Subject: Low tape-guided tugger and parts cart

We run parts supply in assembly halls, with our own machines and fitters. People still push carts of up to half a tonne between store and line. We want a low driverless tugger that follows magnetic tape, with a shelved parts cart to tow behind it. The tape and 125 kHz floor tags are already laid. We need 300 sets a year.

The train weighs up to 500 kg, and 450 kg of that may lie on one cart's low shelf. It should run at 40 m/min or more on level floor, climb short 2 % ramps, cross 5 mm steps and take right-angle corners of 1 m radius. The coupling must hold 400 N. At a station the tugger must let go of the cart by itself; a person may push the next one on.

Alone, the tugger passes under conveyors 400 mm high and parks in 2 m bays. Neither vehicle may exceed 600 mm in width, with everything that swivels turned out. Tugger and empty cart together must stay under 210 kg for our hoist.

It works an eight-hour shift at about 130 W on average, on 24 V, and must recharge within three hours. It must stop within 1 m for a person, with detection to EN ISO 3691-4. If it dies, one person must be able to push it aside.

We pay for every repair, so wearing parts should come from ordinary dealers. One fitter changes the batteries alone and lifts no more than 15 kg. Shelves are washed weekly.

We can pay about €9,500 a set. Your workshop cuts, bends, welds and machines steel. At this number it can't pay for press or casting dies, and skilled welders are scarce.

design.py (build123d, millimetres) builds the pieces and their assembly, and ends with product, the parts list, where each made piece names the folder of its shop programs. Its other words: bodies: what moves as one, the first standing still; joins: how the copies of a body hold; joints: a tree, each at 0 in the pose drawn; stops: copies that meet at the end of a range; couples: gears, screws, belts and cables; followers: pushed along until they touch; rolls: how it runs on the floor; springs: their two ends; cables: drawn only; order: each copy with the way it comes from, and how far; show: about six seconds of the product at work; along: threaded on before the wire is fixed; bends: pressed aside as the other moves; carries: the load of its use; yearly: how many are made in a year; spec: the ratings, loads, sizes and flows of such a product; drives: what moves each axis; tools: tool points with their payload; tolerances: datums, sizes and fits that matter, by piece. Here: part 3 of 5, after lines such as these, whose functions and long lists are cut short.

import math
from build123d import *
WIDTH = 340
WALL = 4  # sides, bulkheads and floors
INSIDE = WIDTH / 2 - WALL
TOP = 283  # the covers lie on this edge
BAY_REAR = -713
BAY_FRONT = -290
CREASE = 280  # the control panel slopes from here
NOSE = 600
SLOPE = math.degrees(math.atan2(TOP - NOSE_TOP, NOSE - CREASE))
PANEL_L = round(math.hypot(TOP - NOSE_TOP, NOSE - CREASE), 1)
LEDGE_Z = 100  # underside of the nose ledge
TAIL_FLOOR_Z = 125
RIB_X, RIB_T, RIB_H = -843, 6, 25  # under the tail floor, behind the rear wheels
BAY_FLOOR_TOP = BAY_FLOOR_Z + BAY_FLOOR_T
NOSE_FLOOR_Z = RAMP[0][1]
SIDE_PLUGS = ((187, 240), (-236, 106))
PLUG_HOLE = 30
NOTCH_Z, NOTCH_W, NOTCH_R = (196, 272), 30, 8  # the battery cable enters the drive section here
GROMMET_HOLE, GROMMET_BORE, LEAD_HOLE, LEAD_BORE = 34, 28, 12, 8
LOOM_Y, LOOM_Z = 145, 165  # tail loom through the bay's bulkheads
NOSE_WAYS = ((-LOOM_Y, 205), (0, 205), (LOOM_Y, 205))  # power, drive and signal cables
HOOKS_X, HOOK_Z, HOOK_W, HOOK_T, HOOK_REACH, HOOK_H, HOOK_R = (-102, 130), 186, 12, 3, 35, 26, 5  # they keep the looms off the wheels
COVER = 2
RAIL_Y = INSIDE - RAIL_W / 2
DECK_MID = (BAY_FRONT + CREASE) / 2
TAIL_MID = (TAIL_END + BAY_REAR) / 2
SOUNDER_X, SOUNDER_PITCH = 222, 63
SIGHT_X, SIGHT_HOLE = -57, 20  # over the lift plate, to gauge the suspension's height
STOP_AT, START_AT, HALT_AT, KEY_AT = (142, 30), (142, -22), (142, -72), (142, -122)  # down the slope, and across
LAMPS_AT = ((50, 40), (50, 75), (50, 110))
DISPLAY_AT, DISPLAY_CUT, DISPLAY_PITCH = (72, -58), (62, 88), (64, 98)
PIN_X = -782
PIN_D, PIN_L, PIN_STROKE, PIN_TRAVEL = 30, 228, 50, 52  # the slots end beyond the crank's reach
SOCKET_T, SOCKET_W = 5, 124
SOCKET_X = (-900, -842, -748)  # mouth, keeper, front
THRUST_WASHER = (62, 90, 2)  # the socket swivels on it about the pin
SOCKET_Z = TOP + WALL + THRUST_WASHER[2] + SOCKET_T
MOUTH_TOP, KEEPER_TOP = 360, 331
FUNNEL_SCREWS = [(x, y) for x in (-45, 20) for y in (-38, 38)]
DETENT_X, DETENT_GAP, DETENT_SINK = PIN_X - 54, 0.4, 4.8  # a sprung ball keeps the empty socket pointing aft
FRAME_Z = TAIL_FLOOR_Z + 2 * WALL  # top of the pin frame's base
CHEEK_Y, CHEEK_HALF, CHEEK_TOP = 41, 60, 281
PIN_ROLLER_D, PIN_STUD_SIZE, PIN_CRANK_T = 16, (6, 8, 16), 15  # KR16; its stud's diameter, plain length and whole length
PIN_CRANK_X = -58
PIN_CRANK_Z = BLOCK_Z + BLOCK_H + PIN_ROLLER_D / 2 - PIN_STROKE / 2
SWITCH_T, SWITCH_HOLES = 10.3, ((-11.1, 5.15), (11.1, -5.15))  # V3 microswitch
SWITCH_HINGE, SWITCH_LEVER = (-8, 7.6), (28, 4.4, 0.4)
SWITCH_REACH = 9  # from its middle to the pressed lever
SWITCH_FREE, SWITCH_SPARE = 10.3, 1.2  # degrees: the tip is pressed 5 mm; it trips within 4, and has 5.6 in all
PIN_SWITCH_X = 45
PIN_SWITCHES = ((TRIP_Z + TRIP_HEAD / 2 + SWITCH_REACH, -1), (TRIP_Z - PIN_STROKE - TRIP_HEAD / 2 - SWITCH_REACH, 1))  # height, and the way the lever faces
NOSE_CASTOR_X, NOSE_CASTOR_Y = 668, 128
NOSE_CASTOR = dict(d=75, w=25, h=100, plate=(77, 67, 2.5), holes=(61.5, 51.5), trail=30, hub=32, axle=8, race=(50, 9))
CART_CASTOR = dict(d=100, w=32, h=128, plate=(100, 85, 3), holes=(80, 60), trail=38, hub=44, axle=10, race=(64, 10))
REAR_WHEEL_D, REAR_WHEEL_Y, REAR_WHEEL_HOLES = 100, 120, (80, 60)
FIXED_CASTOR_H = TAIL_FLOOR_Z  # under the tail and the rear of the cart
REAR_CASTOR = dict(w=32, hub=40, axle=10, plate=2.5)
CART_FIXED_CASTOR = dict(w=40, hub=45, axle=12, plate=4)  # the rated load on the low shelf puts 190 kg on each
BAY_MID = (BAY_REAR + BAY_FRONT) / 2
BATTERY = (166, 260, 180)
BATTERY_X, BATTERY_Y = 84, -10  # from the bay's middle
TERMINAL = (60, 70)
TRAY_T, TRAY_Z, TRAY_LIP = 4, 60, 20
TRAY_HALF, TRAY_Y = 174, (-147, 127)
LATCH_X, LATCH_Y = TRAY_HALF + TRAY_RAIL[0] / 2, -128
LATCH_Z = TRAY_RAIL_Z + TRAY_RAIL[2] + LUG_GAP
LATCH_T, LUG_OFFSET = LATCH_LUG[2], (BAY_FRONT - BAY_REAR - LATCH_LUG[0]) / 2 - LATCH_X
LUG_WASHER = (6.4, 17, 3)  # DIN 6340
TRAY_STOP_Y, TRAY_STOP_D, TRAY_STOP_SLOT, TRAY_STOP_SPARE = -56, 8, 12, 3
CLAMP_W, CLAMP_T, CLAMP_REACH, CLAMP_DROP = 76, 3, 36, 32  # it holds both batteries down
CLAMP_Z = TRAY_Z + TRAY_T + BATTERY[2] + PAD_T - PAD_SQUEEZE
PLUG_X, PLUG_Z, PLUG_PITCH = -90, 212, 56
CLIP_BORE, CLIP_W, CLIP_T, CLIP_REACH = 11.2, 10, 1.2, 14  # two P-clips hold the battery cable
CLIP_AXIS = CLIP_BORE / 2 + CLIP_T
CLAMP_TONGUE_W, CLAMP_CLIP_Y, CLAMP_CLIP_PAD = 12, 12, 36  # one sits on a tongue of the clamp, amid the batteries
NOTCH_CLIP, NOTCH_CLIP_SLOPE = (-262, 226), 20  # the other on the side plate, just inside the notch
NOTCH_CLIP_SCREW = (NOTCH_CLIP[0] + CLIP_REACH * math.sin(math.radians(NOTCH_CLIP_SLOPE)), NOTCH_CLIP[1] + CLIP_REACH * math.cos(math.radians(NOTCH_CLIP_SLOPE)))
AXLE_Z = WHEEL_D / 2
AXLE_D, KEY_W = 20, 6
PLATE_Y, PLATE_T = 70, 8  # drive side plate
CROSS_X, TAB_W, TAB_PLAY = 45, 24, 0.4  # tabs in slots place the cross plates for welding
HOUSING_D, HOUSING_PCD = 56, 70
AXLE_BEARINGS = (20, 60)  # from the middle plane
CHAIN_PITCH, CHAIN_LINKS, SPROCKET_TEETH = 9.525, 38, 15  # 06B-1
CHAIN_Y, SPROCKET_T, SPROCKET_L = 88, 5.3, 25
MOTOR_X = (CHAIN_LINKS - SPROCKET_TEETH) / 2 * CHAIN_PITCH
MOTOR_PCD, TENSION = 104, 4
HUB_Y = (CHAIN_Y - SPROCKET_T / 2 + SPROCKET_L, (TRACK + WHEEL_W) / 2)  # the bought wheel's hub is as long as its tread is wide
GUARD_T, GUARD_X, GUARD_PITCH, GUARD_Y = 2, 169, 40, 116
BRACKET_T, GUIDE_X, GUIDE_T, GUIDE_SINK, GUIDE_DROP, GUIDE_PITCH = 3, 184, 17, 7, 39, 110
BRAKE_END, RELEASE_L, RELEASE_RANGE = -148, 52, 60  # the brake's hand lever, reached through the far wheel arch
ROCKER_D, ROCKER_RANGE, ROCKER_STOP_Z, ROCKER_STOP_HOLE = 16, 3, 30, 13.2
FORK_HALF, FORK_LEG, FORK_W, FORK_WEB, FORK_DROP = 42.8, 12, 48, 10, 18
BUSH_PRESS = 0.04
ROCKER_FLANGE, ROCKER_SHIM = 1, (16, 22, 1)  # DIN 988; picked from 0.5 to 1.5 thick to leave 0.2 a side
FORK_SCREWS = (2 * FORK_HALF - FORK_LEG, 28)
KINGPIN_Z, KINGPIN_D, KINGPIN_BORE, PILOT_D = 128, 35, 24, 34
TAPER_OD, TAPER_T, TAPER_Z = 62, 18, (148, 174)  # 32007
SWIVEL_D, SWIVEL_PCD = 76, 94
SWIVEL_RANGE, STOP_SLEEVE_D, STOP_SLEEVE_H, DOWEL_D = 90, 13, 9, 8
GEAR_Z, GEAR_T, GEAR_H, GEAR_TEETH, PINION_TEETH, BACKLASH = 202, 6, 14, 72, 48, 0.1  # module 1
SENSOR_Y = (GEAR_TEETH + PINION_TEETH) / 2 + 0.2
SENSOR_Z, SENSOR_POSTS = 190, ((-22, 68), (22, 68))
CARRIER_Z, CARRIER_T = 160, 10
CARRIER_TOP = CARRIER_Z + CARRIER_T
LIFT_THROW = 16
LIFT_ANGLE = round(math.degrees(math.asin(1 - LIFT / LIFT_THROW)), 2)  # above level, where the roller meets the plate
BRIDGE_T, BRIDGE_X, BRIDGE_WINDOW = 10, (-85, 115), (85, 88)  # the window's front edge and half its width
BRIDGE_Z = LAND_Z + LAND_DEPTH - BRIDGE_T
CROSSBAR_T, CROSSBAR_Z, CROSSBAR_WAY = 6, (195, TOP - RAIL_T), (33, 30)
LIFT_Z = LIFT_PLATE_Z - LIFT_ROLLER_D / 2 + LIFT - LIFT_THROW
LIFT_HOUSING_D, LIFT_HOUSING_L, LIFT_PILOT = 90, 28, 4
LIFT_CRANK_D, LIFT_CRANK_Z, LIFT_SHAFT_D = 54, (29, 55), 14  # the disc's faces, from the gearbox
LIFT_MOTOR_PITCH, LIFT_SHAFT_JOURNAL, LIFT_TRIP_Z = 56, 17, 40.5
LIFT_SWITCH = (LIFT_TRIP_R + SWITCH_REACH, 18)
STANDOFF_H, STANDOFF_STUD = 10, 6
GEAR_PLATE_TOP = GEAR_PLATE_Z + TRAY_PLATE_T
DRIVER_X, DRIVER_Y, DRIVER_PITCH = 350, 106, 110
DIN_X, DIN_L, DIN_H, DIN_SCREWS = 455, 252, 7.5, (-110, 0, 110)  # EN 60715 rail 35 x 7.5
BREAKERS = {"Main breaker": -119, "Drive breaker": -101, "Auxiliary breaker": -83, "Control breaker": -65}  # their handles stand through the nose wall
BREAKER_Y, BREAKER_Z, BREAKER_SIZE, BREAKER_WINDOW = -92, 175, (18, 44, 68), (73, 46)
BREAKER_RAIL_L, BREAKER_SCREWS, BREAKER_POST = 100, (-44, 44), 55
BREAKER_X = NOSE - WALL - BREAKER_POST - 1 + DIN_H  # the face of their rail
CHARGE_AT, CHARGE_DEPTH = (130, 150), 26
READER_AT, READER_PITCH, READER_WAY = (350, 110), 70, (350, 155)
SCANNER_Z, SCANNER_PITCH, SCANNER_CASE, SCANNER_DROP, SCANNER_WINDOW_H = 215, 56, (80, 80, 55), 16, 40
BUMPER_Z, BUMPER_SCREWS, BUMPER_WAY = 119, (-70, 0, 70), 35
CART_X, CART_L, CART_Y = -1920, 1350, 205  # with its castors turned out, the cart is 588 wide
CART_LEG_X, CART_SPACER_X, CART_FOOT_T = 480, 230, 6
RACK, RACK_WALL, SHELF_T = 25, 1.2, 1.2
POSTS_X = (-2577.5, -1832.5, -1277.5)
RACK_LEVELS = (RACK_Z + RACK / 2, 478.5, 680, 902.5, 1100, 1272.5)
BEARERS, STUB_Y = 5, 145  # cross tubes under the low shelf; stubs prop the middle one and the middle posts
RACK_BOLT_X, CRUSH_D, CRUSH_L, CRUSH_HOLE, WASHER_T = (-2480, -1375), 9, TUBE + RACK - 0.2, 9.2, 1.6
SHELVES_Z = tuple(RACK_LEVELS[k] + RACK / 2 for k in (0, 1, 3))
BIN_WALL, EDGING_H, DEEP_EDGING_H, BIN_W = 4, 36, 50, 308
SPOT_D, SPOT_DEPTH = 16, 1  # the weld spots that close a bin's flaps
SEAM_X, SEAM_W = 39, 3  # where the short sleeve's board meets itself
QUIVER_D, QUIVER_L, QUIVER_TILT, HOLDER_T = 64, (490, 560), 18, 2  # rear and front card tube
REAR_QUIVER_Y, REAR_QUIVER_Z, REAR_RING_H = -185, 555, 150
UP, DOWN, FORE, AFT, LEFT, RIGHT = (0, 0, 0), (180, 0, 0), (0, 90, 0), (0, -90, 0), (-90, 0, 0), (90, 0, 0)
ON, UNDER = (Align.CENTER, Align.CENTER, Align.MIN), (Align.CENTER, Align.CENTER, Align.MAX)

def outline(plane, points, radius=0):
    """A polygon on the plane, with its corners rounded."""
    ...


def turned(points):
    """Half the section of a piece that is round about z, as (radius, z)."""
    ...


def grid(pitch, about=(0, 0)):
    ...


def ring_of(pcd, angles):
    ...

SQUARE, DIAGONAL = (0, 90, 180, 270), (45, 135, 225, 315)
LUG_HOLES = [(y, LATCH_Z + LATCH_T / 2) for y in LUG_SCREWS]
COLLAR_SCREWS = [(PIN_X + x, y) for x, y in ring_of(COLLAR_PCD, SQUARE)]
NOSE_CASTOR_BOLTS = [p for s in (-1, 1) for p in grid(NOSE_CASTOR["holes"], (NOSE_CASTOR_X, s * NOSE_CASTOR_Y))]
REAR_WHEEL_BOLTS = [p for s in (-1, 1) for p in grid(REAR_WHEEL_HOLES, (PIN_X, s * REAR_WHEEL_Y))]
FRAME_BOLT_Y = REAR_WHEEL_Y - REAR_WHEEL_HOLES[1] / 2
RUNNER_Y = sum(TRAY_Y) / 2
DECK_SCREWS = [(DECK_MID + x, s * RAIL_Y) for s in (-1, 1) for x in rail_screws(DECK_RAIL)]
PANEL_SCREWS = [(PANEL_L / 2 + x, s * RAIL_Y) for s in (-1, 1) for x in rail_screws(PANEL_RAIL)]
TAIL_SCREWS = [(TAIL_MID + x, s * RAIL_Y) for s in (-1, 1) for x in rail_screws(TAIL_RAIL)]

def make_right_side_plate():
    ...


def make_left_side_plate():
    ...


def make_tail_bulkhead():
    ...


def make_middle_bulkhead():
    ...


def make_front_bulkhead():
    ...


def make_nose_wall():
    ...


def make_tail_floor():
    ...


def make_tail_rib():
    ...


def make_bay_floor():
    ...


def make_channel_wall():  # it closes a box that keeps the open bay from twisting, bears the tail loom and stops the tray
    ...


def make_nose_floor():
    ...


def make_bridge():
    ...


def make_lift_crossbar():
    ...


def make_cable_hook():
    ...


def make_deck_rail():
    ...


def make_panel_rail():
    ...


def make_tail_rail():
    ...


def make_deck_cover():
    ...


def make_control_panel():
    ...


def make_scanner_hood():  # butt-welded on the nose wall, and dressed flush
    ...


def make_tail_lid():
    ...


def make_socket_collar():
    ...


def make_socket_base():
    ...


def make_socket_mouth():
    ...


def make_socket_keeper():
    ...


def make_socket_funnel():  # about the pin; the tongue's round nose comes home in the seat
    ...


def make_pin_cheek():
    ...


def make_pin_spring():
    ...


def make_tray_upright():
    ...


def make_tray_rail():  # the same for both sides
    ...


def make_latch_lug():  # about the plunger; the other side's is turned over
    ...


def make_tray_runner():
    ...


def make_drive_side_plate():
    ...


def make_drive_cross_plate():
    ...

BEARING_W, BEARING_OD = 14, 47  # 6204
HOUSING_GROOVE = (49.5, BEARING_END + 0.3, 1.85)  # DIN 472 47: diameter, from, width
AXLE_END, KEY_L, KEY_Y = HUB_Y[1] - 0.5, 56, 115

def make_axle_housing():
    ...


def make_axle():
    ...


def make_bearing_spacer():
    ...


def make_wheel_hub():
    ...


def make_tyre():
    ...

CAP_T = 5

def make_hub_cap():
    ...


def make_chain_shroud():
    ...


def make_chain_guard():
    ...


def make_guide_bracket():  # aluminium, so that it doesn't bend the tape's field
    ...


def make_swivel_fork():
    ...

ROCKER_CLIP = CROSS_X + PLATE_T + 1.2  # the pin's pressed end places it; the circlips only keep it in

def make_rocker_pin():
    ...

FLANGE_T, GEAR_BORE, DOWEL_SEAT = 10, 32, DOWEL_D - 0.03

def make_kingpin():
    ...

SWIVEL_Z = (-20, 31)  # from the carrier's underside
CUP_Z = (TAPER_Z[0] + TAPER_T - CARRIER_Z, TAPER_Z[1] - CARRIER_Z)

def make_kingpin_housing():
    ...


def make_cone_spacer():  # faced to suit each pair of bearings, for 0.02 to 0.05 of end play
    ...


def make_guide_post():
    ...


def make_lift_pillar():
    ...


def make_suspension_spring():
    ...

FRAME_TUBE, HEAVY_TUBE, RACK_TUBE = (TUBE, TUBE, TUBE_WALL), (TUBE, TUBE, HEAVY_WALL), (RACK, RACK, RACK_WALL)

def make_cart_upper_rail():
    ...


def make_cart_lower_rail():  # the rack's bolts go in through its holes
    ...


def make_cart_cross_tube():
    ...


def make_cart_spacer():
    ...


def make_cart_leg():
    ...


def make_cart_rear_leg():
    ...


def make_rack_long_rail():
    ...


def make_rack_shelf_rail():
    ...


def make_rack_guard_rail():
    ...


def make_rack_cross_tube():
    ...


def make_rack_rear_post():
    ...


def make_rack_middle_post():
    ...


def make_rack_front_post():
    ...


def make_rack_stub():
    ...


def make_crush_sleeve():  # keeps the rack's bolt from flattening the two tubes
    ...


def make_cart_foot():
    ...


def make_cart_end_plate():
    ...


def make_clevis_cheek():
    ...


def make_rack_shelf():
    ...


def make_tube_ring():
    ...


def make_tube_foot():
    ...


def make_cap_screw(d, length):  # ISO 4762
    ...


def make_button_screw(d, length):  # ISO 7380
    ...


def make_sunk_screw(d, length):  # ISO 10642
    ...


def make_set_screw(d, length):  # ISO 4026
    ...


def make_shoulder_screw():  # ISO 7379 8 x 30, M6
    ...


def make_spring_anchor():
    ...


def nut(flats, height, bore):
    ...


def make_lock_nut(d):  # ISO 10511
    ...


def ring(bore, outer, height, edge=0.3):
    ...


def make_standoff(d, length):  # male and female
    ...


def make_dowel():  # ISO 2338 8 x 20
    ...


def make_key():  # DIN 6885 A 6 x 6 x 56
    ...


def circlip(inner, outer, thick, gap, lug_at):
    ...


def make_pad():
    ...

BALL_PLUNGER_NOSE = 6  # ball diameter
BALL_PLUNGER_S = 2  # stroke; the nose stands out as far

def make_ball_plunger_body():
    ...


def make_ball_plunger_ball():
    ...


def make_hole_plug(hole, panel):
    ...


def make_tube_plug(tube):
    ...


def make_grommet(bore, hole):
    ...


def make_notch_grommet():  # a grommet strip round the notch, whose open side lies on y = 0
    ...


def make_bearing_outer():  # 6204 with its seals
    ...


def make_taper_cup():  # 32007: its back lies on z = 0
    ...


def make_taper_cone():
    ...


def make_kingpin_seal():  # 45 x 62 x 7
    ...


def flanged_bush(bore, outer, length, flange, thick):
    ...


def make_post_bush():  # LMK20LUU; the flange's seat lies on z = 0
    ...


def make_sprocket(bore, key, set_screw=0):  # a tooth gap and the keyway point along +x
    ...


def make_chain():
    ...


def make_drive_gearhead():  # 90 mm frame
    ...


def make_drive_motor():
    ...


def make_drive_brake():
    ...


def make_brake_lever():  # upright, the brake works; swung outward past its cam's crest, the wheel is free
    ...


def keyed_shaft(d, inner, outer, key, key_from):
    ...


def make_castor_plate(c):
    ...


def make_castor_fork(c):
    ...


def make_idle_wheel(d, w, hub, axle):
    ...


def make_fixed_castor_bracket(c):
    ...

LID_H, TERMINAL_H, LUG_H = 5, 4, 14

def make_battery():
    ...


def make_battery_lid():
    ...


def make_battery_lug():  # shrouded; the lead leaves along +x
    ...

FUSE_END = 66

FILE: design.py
def make_fuse_holder():  # a lug with the fuse under the same cover, so that no lead is unfused
    with BuildPart() as holder:
        add(make_battery_lug())
        with BuildSketch():
            with Locations((FUSE_END, 0)):
                RectangleRounded(FUSE_END - 10, 22, 3, align=(Align.MAX, Align.CENTER))
        extrude(amount=LUG_H)
    return holder.part


def make_cable_clip():  # about its screw; the cable runs along y
    with BuildPart() as clip:
        with BuildSketch(Plane.XZ):
            with Locations((-CLIP_REACH, 0)):
                Rectangle(CLIP_REACH + CLIP_W / 2, 2 * CLIP_T, align=(Align.MIN, Align.MIN))
            with Locations((-CLIP_REACH, CLIP_AXIS)):
                Circle(CLIP_AXIS)
                Circle(CLIP_BORE / 2, mode=Mode.SUBTRACT)
        extrude(amount=CLIP_W / 2, both=True)
        Hole(4.4 / 2)
    return clip.part


def eared_block(size, pitch, ear=4):
    """A housing on z = 0 with a screw ear at each end."""
    with BuildPart() as block:
        with BuildSketch():
            RectangleRounded(*size[:2], 3)
        extrude(amount=size[2])
        with BuildSketch():
            SlotCenterToCenter(pitch, 12)
            with GridLocations(pitch, 0, 2, 1):
                Circle(4.5 / 2, mode=Mode.SUBTRACT)
        extrude(amount=ear)
    return block.part


SOCKET_BODY, READER_BODY = (42, 34, 26), (56, 40, 14)
PLUG_WELL, PLUG_POLES = (32, 16, 14), ((-9, 0), (9, 0))
PLUG_FACE = Plane((0, SOCKET_BODY[1] / 2, SOCKET_BODY[2] / 2), x_dir=(1, 0, 0), z_dir=(0, 1, 0))  # where the two halves meet
PLUG_BODY, PLUG_GLAND = (42, 24, 41), (16, 12)
PLUG_OUTLET = CLAMP_Z + CLAMP_T + CLIP_AXIS - PLUG_Z  # the cable runs level to the clamp's clip
PLUG_CATCH = [(21, 27), (23.5, 27), (23.5, 9.8), (20.3, 9.8), (20.3, 9), (23.5, 5), (25, 5), (25, 48), (23.5, 48), (23.5, 29), (21, 29)]  # its upper end is pressed to let go


def make_battery_plug():  # on the chassis's cable, and plugged by hand; its pins lie in a well
    with BuildPart() as plug:
        with BuildSketch(PLUG_FACE):
            RectangleRounded(*PLUG_BODY[:2], 3)
        extrude(amount=PLUG_BODY[2])
        fillet(plug.edges().group_by(Axis.Y)[-1], 2)
        with BuildSketch(PLUG_FACE):
            Rectangle(*PLUG_WELL[:2])
            with Locations(*PLUG_POLES):
                Circle(3, mode=Mode.SUBTRACT)
        extrude(amount=PLUG_WELL[2], mode=Mode.SUBTRACT)
        with Locations((0, PLUG_OUTLET, (SOCKET_BODY[2] - PLUG_BODY[1]) / 2)):
            Cylinder(PLUG_GLAND[0] / 2, PLUG_GLAND[1], align=UNDER)
        for s in (-1, 1):
            extrude(outline(Plane.XY.offset(SOCKET_BODY[2] / 2), [(s * x, y) for x, y in PLUG_CATCH]), 4, both=True)
    return plug.part


def make_battery_socket():  # on the tray, mouth up; its live contacts are sunk in a nose
    with BuildPart() as socket:
        add(eared_block(SOCKET_BODY, PLUG_PITCH))
        with BuildSketch(PLUG_FACE):
            Rectangle(PLUG_WELL[0] - 0.4, PLUG_WELL[1] - 0.4)
            with Locations(*PLUG_POLES):
                Circle(3.05, mode=Mode.SUBTRACT)
        extrude(amount=PLUG_WELL[2] - 0.5)
        with Locations(*[(s * SOCKET_BODY[0] / 2, 8.5, SOCKET_BODY[2] / 2) for s in (-1, 1)]):
            Box(2, 3, 9, mode=Mode.SUBTRACT)  # for the plug's catches
    return socket.part


PLUNGER_THREAD = 17


def make_latch_body():  # M10 x 1
    with BuildPart() as body:
        add(nut(13, 6, 5.1))
        Cylinder(5, PLUNGER_THREAD, align=UNDER)
        Hole(5.1 / 2)
    return body.part


def make_latch_pin():
    tip = -PLUNGER_THREAD - 5
    with BuildPart() as pin:
        revolve(turned([(0, tip), (2, tip), (2.49, tip + 0.5), (2.49, 6), (6, 6), (5, 16), (10.5, 20), (10.5, 24), (7, 26), (0, 26)]), Axis.Z)
    return pin.part


SWITCH_KNUCKLE = SWITCH_REACH - SWITCH_HINGE[1]


def make_limit_switch():  # V3, sealed, with a lead
    with BuildPart() as body:
        with BuildSketch():
            RectangleRounded(27.8, 15.9, 1)
            with Locations(*SWITCH_HOLES):
                Circle(3.1 / 2, mode=Mode.SUBTRACT)
        extrude(amount=SWITCH_T / 2, both=True)
        with Locations(SWITCH_HINGE):
            Cylinder(SWITCH_KNUCKLE + 0.1, SWITCH_LEVER[1] + 0.2, mode=Mode.SUBTRACT)
            Cylinder(0.5, SWITCH_T)  # the lever's pin
    return body.part


def make_limit_switch_lever():  # about its hinge
    length, width, thick = SWITCH_LEVER
    with BuildPart() as lever:
        with BuildSketch():
            Circle(SWITCH_KNUCKLE)
            with Locations((0, SWITCH_KNUCKLE)):
                Rectangle(length, thick, align=(Align.MIN, Align.MAX))
            Circle(0.52, mode=Mode.SUBTRACT)
        extrude(amount=width / 2, both=True)
    return lever.part


def make_potentiometer():
    with BuildPart() as body:
        revolve(turned([(0, -10), (12, -10), (12, 0), (4, 0), (4, 8), (3.05, 8), (3.05, -6), (0, -6)]), Axis.Z)
        with Locations((0, 14, -5)):
            Box(18, 10, 6)  # terminals
    return body.part


def make_potentiometer_shaft():
    with BuildPart() as shaft:
        revolve(turned([(0, -5.9), (2.99, -5.9), (2.99, 25.5), (2.5, 26), (0, 26)]), Axis.Z)
    return shaft.part


def make_button_body():  # 22 mm, on a panel whose face is z = 0
    with BuildPart() as body:
        revolve(turned([(0, -16), (11, -16), (11, 0), (14.75, 0), (14.75, 9), (12.8, 11), (10.1, 11), (10.1, 1), (0, 1)]), Axis.Z)
    return body.part


def make_stop_body():  # with its guard collar
    with BuildPart() as body:
        add(make_button_body())
        revolve(turned([(14, 0), (26, 0), (28, 22), (25.5, 22), (24, 2), (14, 2)]), Axis.Z)
    return body.part


def make_charging_socket():  # 22 mm, with a sprung flap
    with BuildPart() as body:
        revolve(turned([(0, -CHARGE_DEPTH), (11, -CHARGE_DEPTH), (11, 0), (16, 0), (16, 8), (14, 11), (0, 12)]), Axis.Z)
    return body.part


def make_button_cap():
    with BuildPart() as cap:
        revolve(turned([(0, 1), (10, 1), (10, 12), (9, 13), (0, 13)]), Axis.Z)
    return cap.part

def make_stop_head():
    with BuildPart() as head:
        revolve(turned([(0, 6), (10, 6), (10, 20), (19, 20), (20, 21), (20, 39), (0, 39)]), Axis.Z)
        fillet(head.edges().filter_by(GeomType.CIRCLE).sort_by(Axis.Z)[-1], 8)
    return head.part


def make_key_lock():
    with BuildPart() as lock:
        add(make_button_cap())
        with BuildSketch(Plane.YZ):
            with Locations((0, 20)):
                RectangleRounded(18, 16, 5)
        extrude(amount=1.2, both=True)
    return lock.part


CONTACT_DEPTH = 48


def make_contact_block():
    with BuildPart() as block:
        with BuildSketch(Plane.XY.offset(-10)):
            RectangleRounded(38, 30, 2)
        extrude(amount=-10)
        with Locations((0, -5, -20), (0, 5, -20)):
            Box(38, 9.6, CONTACT_DEPTH - 20, align=UNDER)
        with Locations((0, 0, -10)):
            Hole(11.02, 6)
    return block.part


def make_panel_lamp():  # 16 mm
    with BuildPart() as lamp:
        revolve(turned([(0, -28), (8, -28), (8, 0), (10, 0), (10, 2), (7.5, 3), (6, 7), (0, 8)]), Axis.Z)
    return lamp.part


SCREEN_SIZE = (49, 74)  # 3.5 inch


def make_display():
    with BuildPart() as case:
        with BuildSketch():
            RectangleRounded(DISPLAY_PITCH[0] + 12, DISPLAY_PITCH[1] + 10, 4)
            with GridLocations(*DISPLAY_PITCH, 2, 2):
                Circle(3.4 / 2, mode=Mode.SUBTRACT)
        extrude(amount=4)
        with BuildSketch():
            RectangleRounded(DISPLAY_CUT[0] - 1, DISPLAY_CUT[1] - 1, 2)
        extrude(amount=-30)
        with Locations((0, 0, 3)):
            Box(*SCREEN_SIZE, 1, align=ON, mode=Mode.SUBTRACT)
    return case.part


def make_display_screen():
    with BuildPart() as screen:
        with Locations((0, 0, 3)):
            Box(*SCREEN_SIZE, 0.8, align=ON)
    return screen.part


def make_sounder():
    with BuildPart() as horn:
        with BuildSketch():
            RectangleRounded(78, 78, 8)
            with GridLocations(SOUNDER_PITCH, SOUNDER_PITCH, 2, 2):
                Circle(4.5 / 2, mode=Mode.SUBTRACT)
        extrude(amount=-3)
        revolve(turned([(0, -3), (37, -3), (27, -20), (25, -20), (25, -34), (0, -34)]), Axis.Z)
        revolve(turned([(0, 0), (35, 0), (11, -14), (0, -10)]), Axis.Z, mode=Mode.SUBTRACT)  # cone
    return horn.part


def make_guide_sensor():  # its back lies on x = 0
    with BuildPart() as bar:
        with BuildSketch():
            RectangleRounded(GUIDE_T, 180, 2, align=(Align.MIN, Align.CENTER))
        extrude(amount=12.5, both=True)
        with Locations(*[Location((GUIDE_T, s * GUIDE_PITCH / 2, 0), FORE) for s in (-1, 1)]):
            CounterBoreHole(4.5 / 2, 4, GUIDE_SINK)
    return bar.part


def make_scanner():  # its back lies on x = 0
    with BuildPart() as case:
        with BuildSketch(Plane.XY.offset(-SCANNER_DROP)):
            RectangleRounded(*SCANNER_CASE[:2], 6, align=(Align.MIN, Align.CENTER))
        extrude(amount=SCANNER_CASE[2])
        with Locations(*[Location((0, s * SCANNER_PITCH / 2, 0), AFT) for s in (-1, 1)]):
            Hole(5 / 2, 10)
    return case.part


def make_scanner_window():
    with BuildPart() as window:
        with Locations((SCANNER_CASE[0] / 2, 0, -SCANNER_DROP)):
            Cone(31, 37, SCANNER_WINDOW_H, align=UNDER)
    return window.part


def make_bumper():  # its back lies on x = 0
    with BuildPart() as edge:
        with BuildSketch(Plane.XZ) as profile:
            Rectangle(22, 26, align=(Align.MIN, Align.CENTER))
            fillet(profile.vertices().group_by(Axis.X)[-1], 11)
        extrude(amount=INSIDE - 3, both=True)
        with Locations(*[Location((0, y, 0), AFT) for y in BUMPER_SCREWS]):
            Hole(5 / 2, 8)
    return edge.part


def make_aerial():
    with BuildPart() as stub:
        revolve(turned([(0, -12), (4, -12), (4, 0), (9, 0), (8, 32), (5, 36), (0, 36)]), Axis.Z)
    return stub.part


DRIVER = (96, 34, 76)


def make_motor_driver():
    with BuildPart() as driver:
        add(eared_block(DRIVER, DRIVER_PITCH, 3))
        with Locations(*[(x, -DRIVER[1] / 2, 6) for x in range(-40, 41, 8)]):
            Box(4, 12, DRIVER[2], align=ON, mode=Mode.SUBTRACT)  # fins
        with Locations((0, 5, DRIVER[2])):
            Box(84, 12, 10, align=ON)  # plug-in terminals
    return driver.part


def make_din_rail(length, screws):
    hat = [(-17.5, DIN_H - 1), (-13.5, DIN_H - 1), (-13.5, 0), (13.5, 0), (13.5, DIN_H - 1), (17.5, DIN_H - 1), (17.5, DIN_H), (12.5, DIN_H), (12.5, 1), (-12.5, 1), (-12.5, DIN_H), (-17.5, DIN_H)]
    with BuildPart() as rail:
        extrude(outline(Plane.XZ, hat), length / 2, both=True)
        with Locations(*[(0, y) for y in screws]):
            Hole(4.5 / 2)
    return rail.part


def make_din_module(width, shoulder, height):
    """Rail-mounted gear; z = 0 is the rail's face, and its terminals are on the two shoulders."""
    half = [(17.5, 0), (17.5, -1), (16.9, -1), (16.9, -1.6), (18.5, -4), (40, -4), (40, shoulder), (22.5, shoulder), (22.5, height)]
    with BuildPart() as module:
        extrude(outline(Plane.XZ, half + [(-x, z) for x, z in half[::-1]]), width / 2 - 0.1, both=True)
    return module.part


def make_breaker():
    with BuildPart() as breaker:
        add(make_din_module(*BREAKER_SIZE))
        with Locations(Location((4, 0, BREAKER_SIZE[2] - 3), (0, 35, 0))):
            Box(5, 14, 14, align=ON)  # handle
    return breaker.part


DIN_GEAR = {  # middle along the rail, width, height of the terminals, height
    "Terminal block-1": (-108, 36, 36, 44), "Inrush limiter-1": (-81, 18, 44, 60), "Contactor-1": (-49.5, 45, 56, 82), "Contactor-2": (-4.5, 45, 56, 82),
    "Safety relay-1": (40.5, 45, 80, 105), "Converter-1": (80.5, 35, 60, 90), "Radio modem-1": (112, 28, 60, 80)}


# ---------------------------------------------------------------- The cart's load: corrugated polypropylene bins


def make_bin(length, width, height, dividers=0, spots=(), seams=()):
    with BuildPart() as box:
        Box(length, width, height, align=ON)
        room = (length - BIN_WALL) / (dividers + 1)
        with Locations((0, 0, BIN_WALL)):
            with GridLocations(room, 0, dividers + 1, 1):
                Box(room - BIN_WALL, width - 2 * BIN_WALL, height, align=ON, mode=Mode.SUBTRACT)
        if dividers:
            Box(room, BIN_WALL, height, align=ON)  # the middle room is halved
        for x in seams:
            with Locations((x, -width / 2, 0)):
                Box(SEAM_W, 2 * SPOT_DEPTH, height, align=ON, mode=Mode.SUBTRACT)
        for x, z in spots:
            with Locations(Location((x, -width / 2, z), RIGHT), Location((x, width / 2, z), LEFT)):
                Hole(SPOT_D / 2, SPOT_DEPTH)
    return box.part


def make_edging(length, width, dividers=0, height=EDGING_H):
    """Soft tape over a bin's rim, which lies on z = 0."""
    with BuildPart() as tape:
        with Locations((0, 0, 2)):
            Box(length + 2, width + 2, height, align=UNDER)
        Box(length, width, height, align=UNDER, mode=Mode.SUBTRACT)
        room = (length - BIN_WALL) / (dividers + 1)
        with GridLocations(room, 0, dividers + 1, 1):
            Box(room - BIN_WALL - 6, width - 2 * BIN_WALL - 6, 4, align=ON, mode=Mode.SUBTRACT)
        if dividers:
            Box(room, BIN_WALL + 6, 2, align=ON)
    return tape.part


def make_sleeve_tape(length):
    """It binds part of the near wall's rim, whose outer edge is the x axis, and hangs down outside."""
    start, end, drop = 14, 58, 160
    with BuildPart() as tape:
        extrude(outline(Plane.XZ, [(start, 2), (start, -drop), (end, -drop), (end, -12), (length / 2, -12), (length / 2, 2)]), 1, dir=(0, -1, 0))
        with Locations((start, 0, 0)):
            Box(length / 2 - start, BIN_WALL, 2, align=(Align.MIN, Align.MIN, Align.MIN))
    return tape.part


CUBBY = (624, 390)


def make_cubbies(depth, wall, back=False):
    with BuildPart() as block:
        with BuildSketch(Plane.XZ):
            Rectangle(*CUBBY)
            with GridLocations((CUBBY[0] - wall) / 3, (CUBBY[1] - wall) / 2, 3, 2):
                Rectangle((CUBBY[0] - wall) / 3 - wall, (CUBBY[1] - wall) / 2 - wall, mode=Mode.SUBTRACT)
        extrude(amount=depth / 2, both=True)
        if back:  # the upper rear and front cubbies are open at both ends
            with BuildSketch(Plane.XZ.offset(-depth / 2)):
                Rectangle(*CUBBY)
                with Locations((-CUBBY[0] / 3, CUBBY[1] / 4), (CUBBY[0] / 3, CUBBY[1] / 4)):
                    Rectangle(CUBBY[0] / 3 - 4 * wall, CUBBY[1] / 2 - 4 * wall, mode=Mode.SUBTRACT)
            extrude(amount=wall)
    return block.part


LINER, LINER_CROWN = (524, BIN_W, 876), 84


def make_liner(height, wall, crown=0):
    """Three walls, open to the right; the front one stands higher by the crown."""
    half = [(LINER[0] / 2, 0), (LINER[0] / 2, -LINER[1]), (LINER[0] / 2 - wall, -LINER[1]), (LINER[0] / 2 - wall, -wall)]
    with BuildPart() as liner:
        extrude(outline(Plane.XY, half + [(-x, y) for x, y in half[::-1]]), height, dir=(0, 0, 1))
        with Locations((LINER[0] / 2, 0, 0)):
            Box(wall, LINER[1], height + crown, align=(Align.MAX, Align.MAX, Align.MIN))
    return liner.part


def make_liner_edging():
    with BuildPart() as tape:
        with Locations((0, 0, LINER[2] - EDGING_H + 2)):
            add(make_liner(EDGING_H, BIN_WALL + 2))
        with Locations((LINER[0] / 2, 0, LINER[2] + LINER_CROWN + 2)):
            Box(BIN_WALL + 2, LINER[1], EDGING_H, align=(Align.MAX, Align.MAX, Align.MAX))
            Box(BIN_WALL + 2, 6, LINER_CROWN + 2, align=(Align.MAX, Align.MAX, Align.MAX))
        add(make_liner(LINER[2], BIN_WALL, LINER_CROWN), mode=Mode.SUBTRACT)
    return tape.part


def make_liner_strap():
    """Two ties hang from the back wall's edging."""
    knot = (-32, LINER[2] - 100)
    with BuildPart() as strap:
        with BuildSketch(Plane.XZ.offset(BIN_WALL + 2)):
            for end in ((-50, LINER[2] - 5), (-18, LINER[2] - 5), (-42, 500), (70, 500)):
                SlotCenterPoint((Vector(knot) + Vector(end)) / 2, end, 10)
        extrude(amount=2)
    return strap.part


def make_small_bin():
    with BuildPart() as box:
        add(make_bin(84, 220, 110))
        extrude(outline(Plane.YZ, [(-111, 55), (-60, 111), (-111, 111)]), 43, both=True, mode=Mode.SUBTRACT)
    return box.part


def make_papers():
    with BuildPart() as pile:
        Box(250, 280, 112, align=ON)
    return pile.part


# ---------------------------------------------------------------- Places

X, Y, Z = Vector(1, 0, 0), Vector(0, 1, 0), Vector(0, 0, 1)
BOTH = (-1, 1)  # right, left


def facing(at, z, x):
    """A place whose own z and x point the given ways."""
    return Location(Plane(at, x_dir=x, z_dir=z))


PANEL = Location((CREASE, 0, TOP), (0, SLOPE, 0))
CONTROLS = [PANEL * Pos(*at, COVER) for at in (STOP_AT, START_AT, HALT_AT, KEY_AT)]
LAMPS = [PANEL * Pos(*at, COVER) for at in LAMPS_AT]
DISPLAY = PANEL * Pos(*DISPLAY_AT, COVER)
SIDES = [facing((0, 0, AXLE_Z), s * Y, s * X) for s in BOTH]  # the left gearmotor lies ahead of the axle, the right one behind it
WHEELS = [side * Rot(0, 0, 90) for side in SIDES]
MOTORS = [side * Pos(MOTOR_X, 0, PLATE_Y) for side in SIDES]
MOTOR_SHAFTS = [motor * Rot(0, 0, 90 - 180 / SPROCKET_TEETH) for motor in MOTORS]
GUIDE = Pos(GUIDE_X + BRACKET_T, 0, AXLE_Z - GUIDE_DROP)
PINION = Location((0, SENSOR_Y, GEAR_Z), (0, 0, 180 / PINION_TEETH))
BRAKE_LEVERS = [motor * Pos(0, 0, BRAKE_END) for motor in MOTORS]
LIFT_MOTOR = facing((BRIDGE_X[0] - CROSSBAR_T - LIFT_HOUSING_L, 0, LIFT_Z), X, -Y)
LIFT_CRANK = LIFT_MOTOR * Pos(0, 0, LIFT_CRANK_Z[0])
LIFT_SHAFT = LIFT_MOTOR * Rot(0, 0, LIFT_ANGLE)
LIFT_STUD = LIFT_SHAFT * Pos(-LIFT_THROW, 0, LIFT_CRANK_Z[1])
LIFT_TRIP = LIFT_SHAFT * Location((0, LIFT_CRANK_D / 2, LIFT_TRIP_Z), LEFT)
LIFT_SWITCHES = [facing((BRIDGE_X[0] + SWITCH_T / 2, s * LIFT_SWITCH[0], LIFT_Z - LIFT_SWITCH[1]), s * X, Z) for s in BOTH]
PIN = Pos(PIN_X, 0, 0)
DETENT = Pos(DETENT_X, 0, SOCKET_Z - SOCKET_T - DETENT_GAP)
DETENT_BALL_Z = DETENT_GAP + DETENT_SINK / 2 - BALL_PLUNGER_NOSE / math.sqrt(2)  # seated in the countersink
DETENT_SET = BALL_PLUNGER_S - BALL_PLUNGER_NOSE / 2 - DETENT_BALL_Z
PIN_MOTOR = facing((PIN_X - CHEEK_HALF - WALL, 0, PIN_CRANK_Z), X, -Y)
PIN_CRANK = facing((PIN_X + PIN_CRANK_X, 0, PIN_CRANK_Z), X, Z)
PIN_STUD = PIN_CRANK * Pos(PIN_STROKE / 2, 0, PIN_CRANK_T)
PIN_SWITCH_PLACES = [facing((PIN_X + PIN_SWITCH_X, CHEEK_Y - SWITCH_T / 2, z), way * Y, -X) for z, way in PIN_SWITCHES]
LEVER_ANGLES = {"lift down": SWITCH_FREE, "lift up": SWITCH_FREE, "pin up": 0, "pin down": SWITCH_FREE}
LEVERS = [place * Location(SWITCH_HINGE, (0, 0, angle)) for place, angle in zip(LIFT_SWITCHES + PIN_SWITCH_PLACES, LEVER_ANGLES.values())]
NOSE_CASTORS = [(NOSE_CASTOR_X, s * NOSE_CASTOR_Y, LEDGE_Z) for s in BOTH]
FIXED_CASTORS = [(CART_X - CART_LEG_X, s * CART_Y, FIXED_CASTOR_H) for s in BOTH]
CART_CASTORS = [(CART_X + CART_LEG_X, s * CART_Y, CART_CASTOR["h"]) for s in BOTH]
CART_AXLES = [(x, y, REAR_WHEEL_D / 2) for x, y, z in FIXED_CASTORS]
CART_CASTOR_BOLTS = [(*p, at[2], plate) for castors, plate in ((FIXED_CASTORS, CART_FIXED_CASTOR["plate"]), (CART_CASTORS, CART_CASTOR["plate"][2])) for at in castors for p in grid(CART_CASTOR["holes"], at)]
REAR_AXLES = [(PIN_X, s * REAR_WHEEL_Y, REAR_WHEEL_D / 2) for s in BOTH]
RUNNERS = [Location((BAY_MID, RUNNER_Y, BAY_FLOOR_TOP), (0, 0, a)) for a in (0, 180)]
BATTERIES = [Location((BAY_MID + s * BATTERY_X, BATTERY_Y, TRAY_Z + TRAY_T), (0, 0, 90 + 90 * s)) for s in BOTH]
PLUS, MINUS = [[place * Location((TERMINAL[0], s * TERMINAL[1], BATTERY[2] + TERMINAL_H), (0, 0, a)) for place, a in zip(BATTERIES, turns)] for s, turns in ((-1, (135, 225)), (1, (135, 315)))]
LATCHES = [facing((BAY_MID + s * LATCH_X, LATCH_Y, LATCH_Z + LATCH_T), Z, s * X) for s in BOTH]
LATCH_LUGS = [facing((BAY_MID + s * LATCH_X, LATCH_Y, LATCH_Z + LATCH_T / 2), s * Z, s * X) for s in BOTH]
LUG_SEATS = [facing((x, y, z), s * X, Y) for s, x in zip(BOTH, (BAY_REAR - WALL, BAY_FRONT + WALL)) for y, z in LUG_HOLES]
TRAY_STOPS = [Pos(BAY_MID + s * LATCH_X, TRAY_STOP_Y, LATCH_Z + LATCH_T) for s in BOTH]
SOCKET = facing((BAY_MID + PLUG_X, TRAY_Y[1], PLUG_Z), Y, -X)
CLIPS = [Location((BAY_MID, CLAMP_CLIP_Y, CLAMP_Z + CLAMP_T), (0, 0, 45)), facing((NOTCH_CLIP_SCREW[0], -INSIDE, NOTCH_CLIP_SCREW[1]), Y, Z.rotate(Axis.Y, NOTCH_CLIP_SLOPE))]
BREAKER_RAIL = facing((BREAKER_X - DIN_H, BREAKER_Y, BREAKER_Z), X, Z)
CHARGE = Location((NOSE, *CHARGE_AT), FORE)
READER = Location((*READER_AT, NOSE_FLOOR_Z), DOWN)
GROMMETS = [(BAY_REAR - WALL, LOOM_Y, LOOM_Z), (BAY_FRONT, LOOM_Y, LOOM_Z), *[(CREASE - WALL, y, z) for y, z in NOSE_WAYS]]
RACK_BOLTS = [(x, s * CART_Y) for x in RACK_BOLT_X for s in BOTH]
SECTIONS_X = [(a + b) / 2 for a, b in zip(POSTS_X, POSTS_X[1:])]
RACK_CROSSES = [(0, 0), (0, 1), (0, 3), (1, 1), (1, 3), (1, 5), (2, 0), (2, 1), (2, 2), (2, 4)]  # post, level
BEARERS_X = [POSTS_X[0] + k * (POSTS_X[1] - POSTS_X[0]) / (BEARERS + 1) for k in range(1, BEARERS + 1)]
STUBS_X = (SECTIONS_X[0], POSTS_X[1])
CROSS_TUBES = [(POSTS_X[k], level) for k, level in RACK_CROSSES] + [(x, 1) for x in BEARERS_X] + [(x, 0) for x in STUBS_X]
QUIVERS = [Location((POSTS_X[0] - RACK / 2, REAR_QUIVER_Y, REAR_QUIVER_Z), (0, 0, 180)), Location((POSTS_X[2] + RACK / 2, 8, RACK_LEVELS[2]), (QUIVER_TILT, 0, 0))]
QUIVER_RINGS = [QUIVERS[0] * Pos(0, 0, REAR_RING_H), QUIVERS[1] * Pos(0, 0.3, (RACK_LEVELS[4] - RACK_LEVELS[2]) / math.cos(math.radians(QUIVER_TILT)))]
FLOOR_TOP, LOW_SHELF, HIGH_SHELF = RACK_LEVELS[0] + SHELF_T, SHELVES_Z[1] + SHELF_T, SHELVES_Z[2] + SHELF_T
BINS = {  # where it stands, and its length, width, height and dividers
    "Deep bin": ((-2496, 0, HIGH_SHELF), (130, BIN_W, 178, 0)), "Paper tray": ((-2283, 0, HIGH_SHELF), (288, BIN_W, 114, 0)), "Divided tray": ((-1992, 0, HIGH_SHELF), (286, BIN_W, 114, 2)),
    "Short sleeve": ((-1632, -50, FLOOR_TOP), (224, 200, 556, 0)), "Tall sleeve": ((-1396, -50, FLOOR_TOP), (192, 200, 610, 0))}
SPOTS = {  # along the bin, and up
    "Deep bin": grid((100, 62), (0, 47)), "Paper tray": [(-128, 16), (-46, 16), (46, 16), (80, 16), (128, 16), (32, 56)], "Divided tray": [(x, 20) for x in (-126, -66, 66, 126)]}
LINER_AT, CUBBY_AT = (SECTIONS_X[1], BIN_W / 2, FLOOR_TOP), (-2251, 0, LOW_SHELF + CUBBY[1] / 2)


def axle_of(castor, at):
    return (at[0] - castor["trail"], at[1], castor["d"] / 2)


if __name__ == "__main__":
    m3x6, m3x12, m3x16, m3x20, m4x6, m4x8, m4x20, m5x8, m5x10, m5x12, m6x10, m6x12, m6x16, m6x20, m6x70, m8x25, m8x60, m10x16 = [make_cap_screw(*size) for size in (
        (3, 6), (3, 12), (3, 16), (3, 20), (4, 6), (4, 8), (4, 20), (5, 8), (5, 10), (5, 12), (6, 10), (6, 12), (6, 16), (6, 20), (6, 70), (8, 25), (8, 60), (10, 16))]
    button_m4x12, button_m5x10, button_m5x16, button_m6x16, button_m6x45, button_m8x20, button_m8x25 = [make_button_screw(*size) for size in ((4, 12), (5, 10), (5, 16), (6, 16), (6, 45), (8, 20), (8, 25))]
    sunk_m4x10, sunk_m4x12, sunk_m5x12, sunk_m6x20, sunk_m6x25, sunk_m8x25 = [make_sunk_screw(*size) for size in ((4, 10), (4, 12), (5, 12), (6, 20), (6, 25), (8, 25))]
    set_m4x8, set_m6x8 = [make_set_screw(*size) for size in ((4, 8), (6, 8))]
    nut_m3, nut_m4, nut_m6, nut_m8 = [make_lock_nut(d) for d in (3, 4, 6, 8)]
    deck_rail, panel_rail, tail_rail, hook, cheek, runner = make_deck_rail(), make_panel_rail(), make_tail_rail(), make_cable_hook(), make_pin_cheek(), make_tray_runner()
    side_plate, cross_plate, axle_housing, axle, spacer = make_drive_side_plate(), make_drive_cross_plate(), make_axle_housing(), make_axle(), make_bearing_spacer()
    hub, tyre, hub_cap, shroud, guard, key, chain = make_wheel_hub(), make_tyre(), make_hub_cap(), make_chain_shroud(), make_chain_guard(), make_key(), make_chain()
    outer_ring, inner_ring, cup, cone = make_bearing_outer(), ring(AXLE_D, 28.6, BEARING_W), make_taper_cup(), make_taper_cone()
    bore_clip, axle_clip, rocker_clip = circlip(41, 49.5, 1.75, 5, 20), circlip(19, 24.2, 1.2, 3.6, 11.6), circlip(15.2, 19.6, 1, 3.2, 9.4)
    wheel_sprocket, motor_sprocket = make_sprocket(AXLE_D, KEY_W), make_sprocket(15, 5, 6)
    gearhead, motor, brake, brake_lever, motor_shaft = make_drive_gearhead(), make_drive_motor(), make_drive_brake(), make_brake_lever(), keyed_shaft(15, 29.9, 42, 5, 15)
    rocker_bush, shim, post_bush = flanged_bush(ROCKER_D, ROCKER_D + 2 + BUSH_PRESS, FORK_LEG, 24, ROCKER_FLANGE), ring(*ROCKER_SHIM, 0.05), make_post_bush()
    post, pillar, spring, buffer, pin_spring = make_guide_post(), make_lift_pillar(), make_suspension_spring(), ring(6, STOP_SLEEVE_D, STOP_SLEEVE_H), make_pin_spring()
    switch, lever, guide_screw, anchor = make_limit_switch(), make_limit_switch_lever(), make_shoulder_screw(), make_spring_anchor()
    nose_plate, nose_fork, nose_wheel = make_castor_plate(NOSE_CASTOR), make_castor_fork(NOSE_CASTOR), make_idle_wheel(*[NOSE_CASTOR[k] for k in ("d", "w", "hub", "axle")])
    cart_plate, cart_fork, cart_wheel = make_castor_plate(CART_CASTOR), make_castor_fork(CART_CASTOR), make_idle_wheel(*[CART_CASTOR[k] for k in ("d", "w", "hub", "axle")])
    (rear_bracket, rear_wheel), (heavy_bracket, heavy_wheel) = [(make_fixed_castor_bracket(c), make_idle_wheel(REAR_WHEEL_D, c["w"], c["hub"], c["axle"])) for c in (REAR_CASTOR, CART_FIXED_CASTOR)]
    upright, tray_rail, pad, latch_lug, latch_body, latch_pin = make_tray_upright(), make_tray_rail(), make_pad(), make_latch_lug(), make_latch_body(), make_latch_pin()
    battery, battery_lid, lug, cable_clip = make_battery(), make_battery_lid(), make_battery_lug(), make_cable_clip()
    grommet, lead_grommet, side_plug = make_grommet(GROMMET_BORE, GROMMET_HOLE), make_grommet(LEAD_BORE, LEAD_HOLE), make_hole_plug(PLUG_HOLE, WALL)
    button, cap, block, control_nut, lamp, lamp_nut, thin_nut = make_button_body(), make_button_cap(), make_contact_block(), nut(26, 4, 22), make_panel_lamp(), nut(19, 3, 16), nut(13, 4, 8)
    plate_standoff, board_standoff, sensor_standoff, driver = make_standoff(4, STANDOFF_H), make_standoff(3, STANDOFF_H), make_standoff(4, SENSOR_Z - CARRIER_TOP), make_motor_driver()
    modules = {sizes[1:]: make_din_module(*sizes[1:]) for sizes in DIN_GEAR.values()}
    on_rail = {name: Pos(DIN_X, sizes[0], GEAR_PLATE_TOP + DIN_H) * modules[sizes[1:]] for name, sizes in DIN_GEAR.items()}
    breaker, breaker_standoff = make_breaker(), make_standoff(4, BREAKER_POST)
    breakers = {name: facing((BREAKER_X, y, BREAKER_Z), X, Z) * breaker for name, y in BREAKERS.items()}
    upper_rail, lower_rail, cross_tube, cart_spacer = make_cart_upper_rail(), make_cart_lower_rail(), make_cart_cross_tube(), make_cart_spacer()
    leg, rear_leg, foot, end_plate, clevis_cheek = make_cart_leg(), make_cart_rear_leg(), make_cart_foot(), make_cart_end_plate(), make_clevis_cheek()
    long_rail, shelf_rail, guard_rail, rack_cross, rack_shelf = make_rack_long_rail(), make_rack_shelf_rail(), make_rack_guard_rail(), make_rack_cross_tube(), make_rack_shelf()
    rear_post, middle_post, front_post, stub, tube_ring, tube_foot = make_rack_rear_post(), make_rack_middle_post(), make_rack_front_post(), make_rack_stub(), make_tube_ring(), make_tube_foot()
    rail_plug, heavy_plug, post_plug, crush_sleeve = make_tube_plug(FRAME_TUBE), make_tube_plug(HEAVY_TUBE), make_tube_plug(RACK_TUBE), make_crush_sleeve()
    washer_m3, washer_m6, washer_m8, lug_washer = ring(3.2, 7, 0.5, 0.05), ring(6.4, 12, WASHER_T, 0.1), ring(8.4, 16, WASHER_T, 0.1), ring(*LUG_WASHER)
    quivers = [place * Pos(QUIVER_D / 2 + 8, 0, 0) * ring(QUIVER_D - 6, QUIVER_D, length) for place, length in zip(QUIVERS, QUIVER_L)]
    rims = [place * Pos(QUIVER_D / 2 + 8, 0, length - 30) * ring(QUIVER_D, QUIVER_D + 6, 30, 1) for place, length in zip(QUIVERS, QUIVER_L)]
    bins = {name: Pos(at) * make_bin(*size, SPOTS.get(name, ()), [SEAM_X] if name == "Short sleeve" else ()) for name, (at, size) in BINS.items()}
    edgings = {name: Pos(at[0], at[1], at[2] + size[2]) * make_edging(size[0], size[1], size[3], DEEP_EDGING_H if name == "Deep bin" else EDGING_H) for name, (at, size) in BINS.items()}
    sleeve_at, sleeve = BINS["Short sleeve"]

    assembly = Compound(children=[
        # Chassis
        Pos(0, -INSIDE, 0) * make_right_side_plate(),  # Right side plate-1
        Pos(0, WIDTH / 2, 0) * make_left_side_plate(),  # Left side plate-1
        Pos(BAY_REAR - WALL, 0, 0) * make_tail_bulkhead(),  # Tail bulkhead-1
        Pos(BAY_FRONT, 0, 0) * make_middle_bulkhead(),  # Middle bulkhead-1
        Pos(CREASE - WALL, 0, 0) * make_front_bulkhead(),  # Front bulkhead-1
        Pos(NOSE - WALL, 0, 0) * make_nose_wall(),  # Nose wall-1
        Location() * make_tail_floor(),  # Tail floor-1
        Pos(RIB_X, 0, TAIL_FLOOR_Z - RIB_H / 2) * make_tail_rib(),  # Tail rib-1
        Location() * make_bay_floor(),  # Bay floor-1
        Location() * make_channel_wall(),  # Channel wall-1
        Location() * make_nose_floor(),  # Nose floor-1
        Pos(0, 0, BRIDGE_Z) * make_bridge(),  # Bridge-1
        Pos(BRIDGE_X[0] - CROSSBAR_T, 0, 0) * make_lift_crossbar(),  # Lift crossbar-1
        *[Pos(DECK_MID, s * RAIL_Y, TOP) * deck_rail for s in BOTH],  # Deck rail
        *[PANEL * Pos(PANEL_L / 2, s * RAIL_Y, 0) * panel_rail for s in BOTH],  # Panel rail

        *[Pos(TAIL_MID, s * RAIL_Y, TOP) * tail_rail for s in BOTH],  # Tail rail
        *[facing((x, s * INSIDE, HOOK_Z), Z, -s * Y) * hook for s in BOTH for x in HOOKS_X],  # Cable hook
        *[place * latch_lug for place in LATCH_LUGS],  # Latch lug
        *[place * lug_washer for place in LUG_SEATS],  # Lug washer
        *[place * Pos(0, 0, LUG_WASHER[2]) * m6x16 for place in LUG_SEATS],  # Lug screw, thread lock
        *[facing((x, s * WIDTH / 2, z), s * Y, X) * side_plug for s in BOTH for x, z in SIDE_PLUGS],  # Side plug
        *[Location(at, FORE) * grommet for at in GROMMETS],  # Grommet
        *[place * lead_grommet for place in (Location((NOSE - WALL, BUMPER_WAY, BUMPER_Z), FORE), Pos(*READER_WAY, NOSE_FLOOR_Z))],  # Lead grommet
        Pos(BAY_FRONT + WALL / 2, -INSIDE, sum(NOTCH_Z) / 2) * make_notch_grommet(),  # Notch grommet-1
        # Covers
        Pos(0, 0, TOP) * make_deck_cover(),  # Deck cover-1
        PANEL * make_control_panel(),  # Control panel-1
        Location() * make_scanner_hood(),  # Scanner hood-1
        Location() * make_tail_lid(),  # Tail lid-1
        *[Pos(x, y, TOP + COVER) * button_m5x10 for x, y in DECK_SCREWS],  # Cover screw, thread lock
        *[PANEL * Pos(x, y, COVER) * button_m5x10 for x, y in PANEL_SCREWS],  # Cover screw, thread lock
        *[Pos(x, y, TOP + WALL) * button_m5x10 for x, y in TAIL_SCREWS],  # Cover screw, thread lock
        Pos(SIGHT_X, 0, TOP + COVER) * make_hole_plug(SIGHT_HOLE, COVER),  # Deck plug-1
        Pos(0, 0, SOCKET_Z) * make_socket_base(),  # Socket base-1
        Pos(SOCKET_X[0], 0, SOCKET_Z) * make_socket_mouth(),  # Socket mouth-1
        Pos(SOCKET_X[1], 0, SOCKET_Z) * make_socket_keeper(),  # Socket keeper-1
        Pos(PIN_X, 0, TOP + WALL) * ring(*THRUST_WASHER, 0.1),  # Thrust washer-1
        Pos(PIN_X, 0, TOP + WALL) * make_socket_collar(),  # Socket collar-1
        *[Location((x, y, TOP), DOWN) * sunk_m5x12 for x, y in COLLAR_SCREWS],  # Collar screw, thread lock
        PIN * Pos(0, 0, KEEPER_TOP - SOCKET_T) * make_socket_funnel(),  # Socket funnel-1
        *[PIN * Pos(x, y, KEEPER_TOP) * sunk_m6x20 for x, y in FUNNEL_SCREWS],  # Funnel screw
        DETENT * make_ball_plunger_body(),  # Detent body-1
        DETENT * Pos(0, 0, -DETENT_SET) * make_ball_plunger_ball(),  # Detent ball-1
        Location((DETENT_X, 0, TOP), DOWN) * nut(16, 5, 10),  # Detent nut-1
        # Idle wheels
        *[Pos(at) * nose_plate for at in NOSE_CASTORS],  # Nose castor plate
        *[Pos(at) * nose_fork for at in NOSE_CASTORS],  # Nose castor fork
        *[Location(axle_of(NOSE_CASTOR, at), LEFT) * nose_wheel for at in NOSE_CASTORS],  # Nose castor wheel
        *[Pos(x, y, LEDGE_Z + WALL) * button_m8x20 for x, y in NOSE_CASTOR_BOLTS],  # Nose castor bolt
        *[Location((x, y, LEDGE_Z - NOSE_CASTOR["plate"][2]), DOWN) * nut_m8 for x, y in NOSE_CASTOR_BOLTS],  # Nose castor nut
        *[Pos(x, y, TAIL_FLOOR_Z) * rear_bracket for x, y, z in REAR_AXLES],  # Rear castor bracket
        *[Location(at, LEFT) * rear_wheel for at in REAR_AXLES],  # Rear castor wheel
        *[Location((x, y, TAIL_FLOOR_Z - REAR_CASTOR["plate"]), DOWN) * button_m8x25 for x, y in REAR_WHEEL_BOLTS],  # Rear castor bolt
        *[Pos(x, y, FRAME_Z if abs(y) == FRAME_BOLT_Y else FRAME_Z - WALL) * nut_m8 for x, y in REAR_WHEEL_BOLTS],  # Rear castor nut
        # Drive frame and wheels
        *[side * Pos(0, 0, PLATE_Y) * side_plate for side in SIDES],  # Drive side plate
        *[side * Pos(0, 0, PLATE_Y + PLATE_T) * shroud for side in SIDES],  # Chain shroud
        *[facing((s * CROSS_X, 0, AXLE_Z), Z, s * X) * cross_plate for s in BOTH],  # Drive cross plate
        *[side * axle_housing for side in SIDES],  # Axle housing
        *[side * Pos(x, y, PLATE_Y + PLATE_T) * m6x16 for side in SIDES for x, y in ring_of(HOUSING_PCD, SQUARE)],  # Axle housing screw
        *[side * Pos(0, 0, z) * outer_ring for side in SIDES for z in AXLE_BEARINGS],  # Axle bearing outer ring
        *[side * Pos(0, 0, z) * inner_ring for side in SIDES for z in AXLE_BEARINGS],  # Axle bearing inner ring
        *[side * Pos(0, 0, HOUSING_GROOVE[1]) * bore_clip for side in SIDES],  # Housing circlip
        *[wheel * axle for wheel in WHEELS],  # Axle
        *[wheel * Pos(0, 0, AXLE_BEARINGS[0] + BEARING_W) * spacer for wheel in WHEELS],  # Bearing spacer
        *[wheel * Pos(0, 0, AXLE_BEARINGS[0] - 1.2) * axle_clip for wheel in WHEELS],  # Axle circlip
        *[wheel * facing((AXLE_D / 2 - 3.5, 0, KEY_Y), X, Z) * key for wheel in WHEELS],  # Axle key
        *[wheel * Pos(0, 0, CHAIN_Y) * wheel_sprocket for wheel in WHEELS],  # Wheel sprocket
        *[wheel * hub for wheel in WHEELS],  # Wheel hub
        *[wheel * tyre for wheel in WHEELS],  # Tyre
        *[wheel * Pos(0, 0, HUB_Y[1]) * hub_cap for wheel in WHEELS],  # Hub cap
        *[wheel * Pos(0, 0, HUB_Y[1] + CAP_T) * button_m8x20 for wheel in WHEELS],  # Wheel screw, thread lock
        *[place * gearhead for place in MOTORS],  # Drive gearhead
        *[place * motor for place in MOTORS],  # Drive motor
        *[place * brake for place in MOTORS],  # Drive brake
        *[place * brake_lever for place in BRAKE_LEVERS],  # Brake lever
        *[place * motor_shaft for place in MOTOR_SHAFTS],  # Drive output shaft
        *[place * Pos(x, y, PLATE_T) * m6x20 for place in MOTORS for x, y in ring_of(MOTOR_PCD, DIAGONAL)],  # Gearhead screw
        *[place * Pos(0, 0, CHAIN_Y - PLATE_Y) * motor_sprocket for place in MOTOR_SHAFTS],  # Motor sprocket
        *[place * Location((17.5, 0, CHAIN_Y - PLATE_Y + SPROCKET_L / 2), FORE) * set_m6x8 for place in MOTOR_SHAFTS],  # Sprocket set screw
        *[side * Pos(0, 0, CHAIN_Y) * chain for side in SIDES],  # Chain
        *[side * guard for side in SIDES],  # Chain guard
        SIDES[1] * make_guide_bracket(),  # Guide bracket-1
        *[side * Pos(GUARD_X, s * GUARD_PITCH / 2, PLATE_Y + PLATE_T + GUARD_T + more) * m5x12 for side, more in zip(SIDES, (0, BRACKET_T)) for s in BOTH],  # Guard screw, thread lock
        GUIDE * make_guide_sensor(),  # Guide sensor-1
        *[GUIDE * Location((GUIDE_T - GUIDE_SINK, s * GUIDE_PITCH / 2, 0), FORE) * m4x20 for s in BOTH],  # Guide sensor screw
        *[GUIDE * Location((-BRACKET_T, s * GUIDE_PITCH / 2, 0), AFT) * nut_m4 for s in BOTH],  # Guide sensor nut
        # Rocker and swivel
        Pos(0, 0, AXLE_Z) * make_swivel_fork(),  # Swivel fork-1
        *[facing((s * FORK_HALF, 0, AXLE_Z), s * X, Z) * rocker_bush for s in BOTH],  # Rocker bush
        *[facing((s * (FORK_HALF + ROCKER_FLANGE), 0, AXLE_Z), s * X, Z) * shim for s in BOTH],  # Rocker shim
        Location((0, 0, AXLE_Z), FORE) * make_rocker_pin(),  # Rocker pin-1
        *[facing((s * ROCKER_CLIP, 0, AXLE_Z), s * X, Y) * rocker_clip for s in BOTH],  # Rocker circlip
        *[facing((s * FORK_HALF, 0, AXLE_Z + ROCKER_STOP_Z), s * X, Z) * m6x10 for s in BOTH],  # Rocker stop screw
        Pos(0, 0, KINGPIN_Z) * make_kingpin(),  # Kingpin-1
        *[Pos(x, y, KINGPIN_Z + FLANGE_T) * sunk_m6x25 for x, y in grid(FORK_SCREWS)],  # Kingpin screw
        Pos(SWIVEL_PCD / 2, 0, KINGPIN_Z + 1) * make_dowel(),  # Stop dowel-1
        Pos(0, 0, CARRIER_Z) * make_kingpin_housing(),  # Kingpin housing-1
        Pos(0, 0, CARRIER_Z + SWIVEL_Z[0]) * make_kingpin_seal(),  # Kingpin seal-1
        *[Location((0, 0, CARRIER_Z + z), way) * cup for z, way in zip(CUP_Z, (DOWN, UP))],  # Kingpin bearing cup
        *[Location((0, 0, CARRIER_Z + z), way) * cone for z, way in zip(CUP_Z, (DOWN, UP))],  # Kingpin bearing cone
        Pos(0, 0, TAPER_Z[0] + TAPER_T) * make_cone_spacer(),  # Cone spacer-1
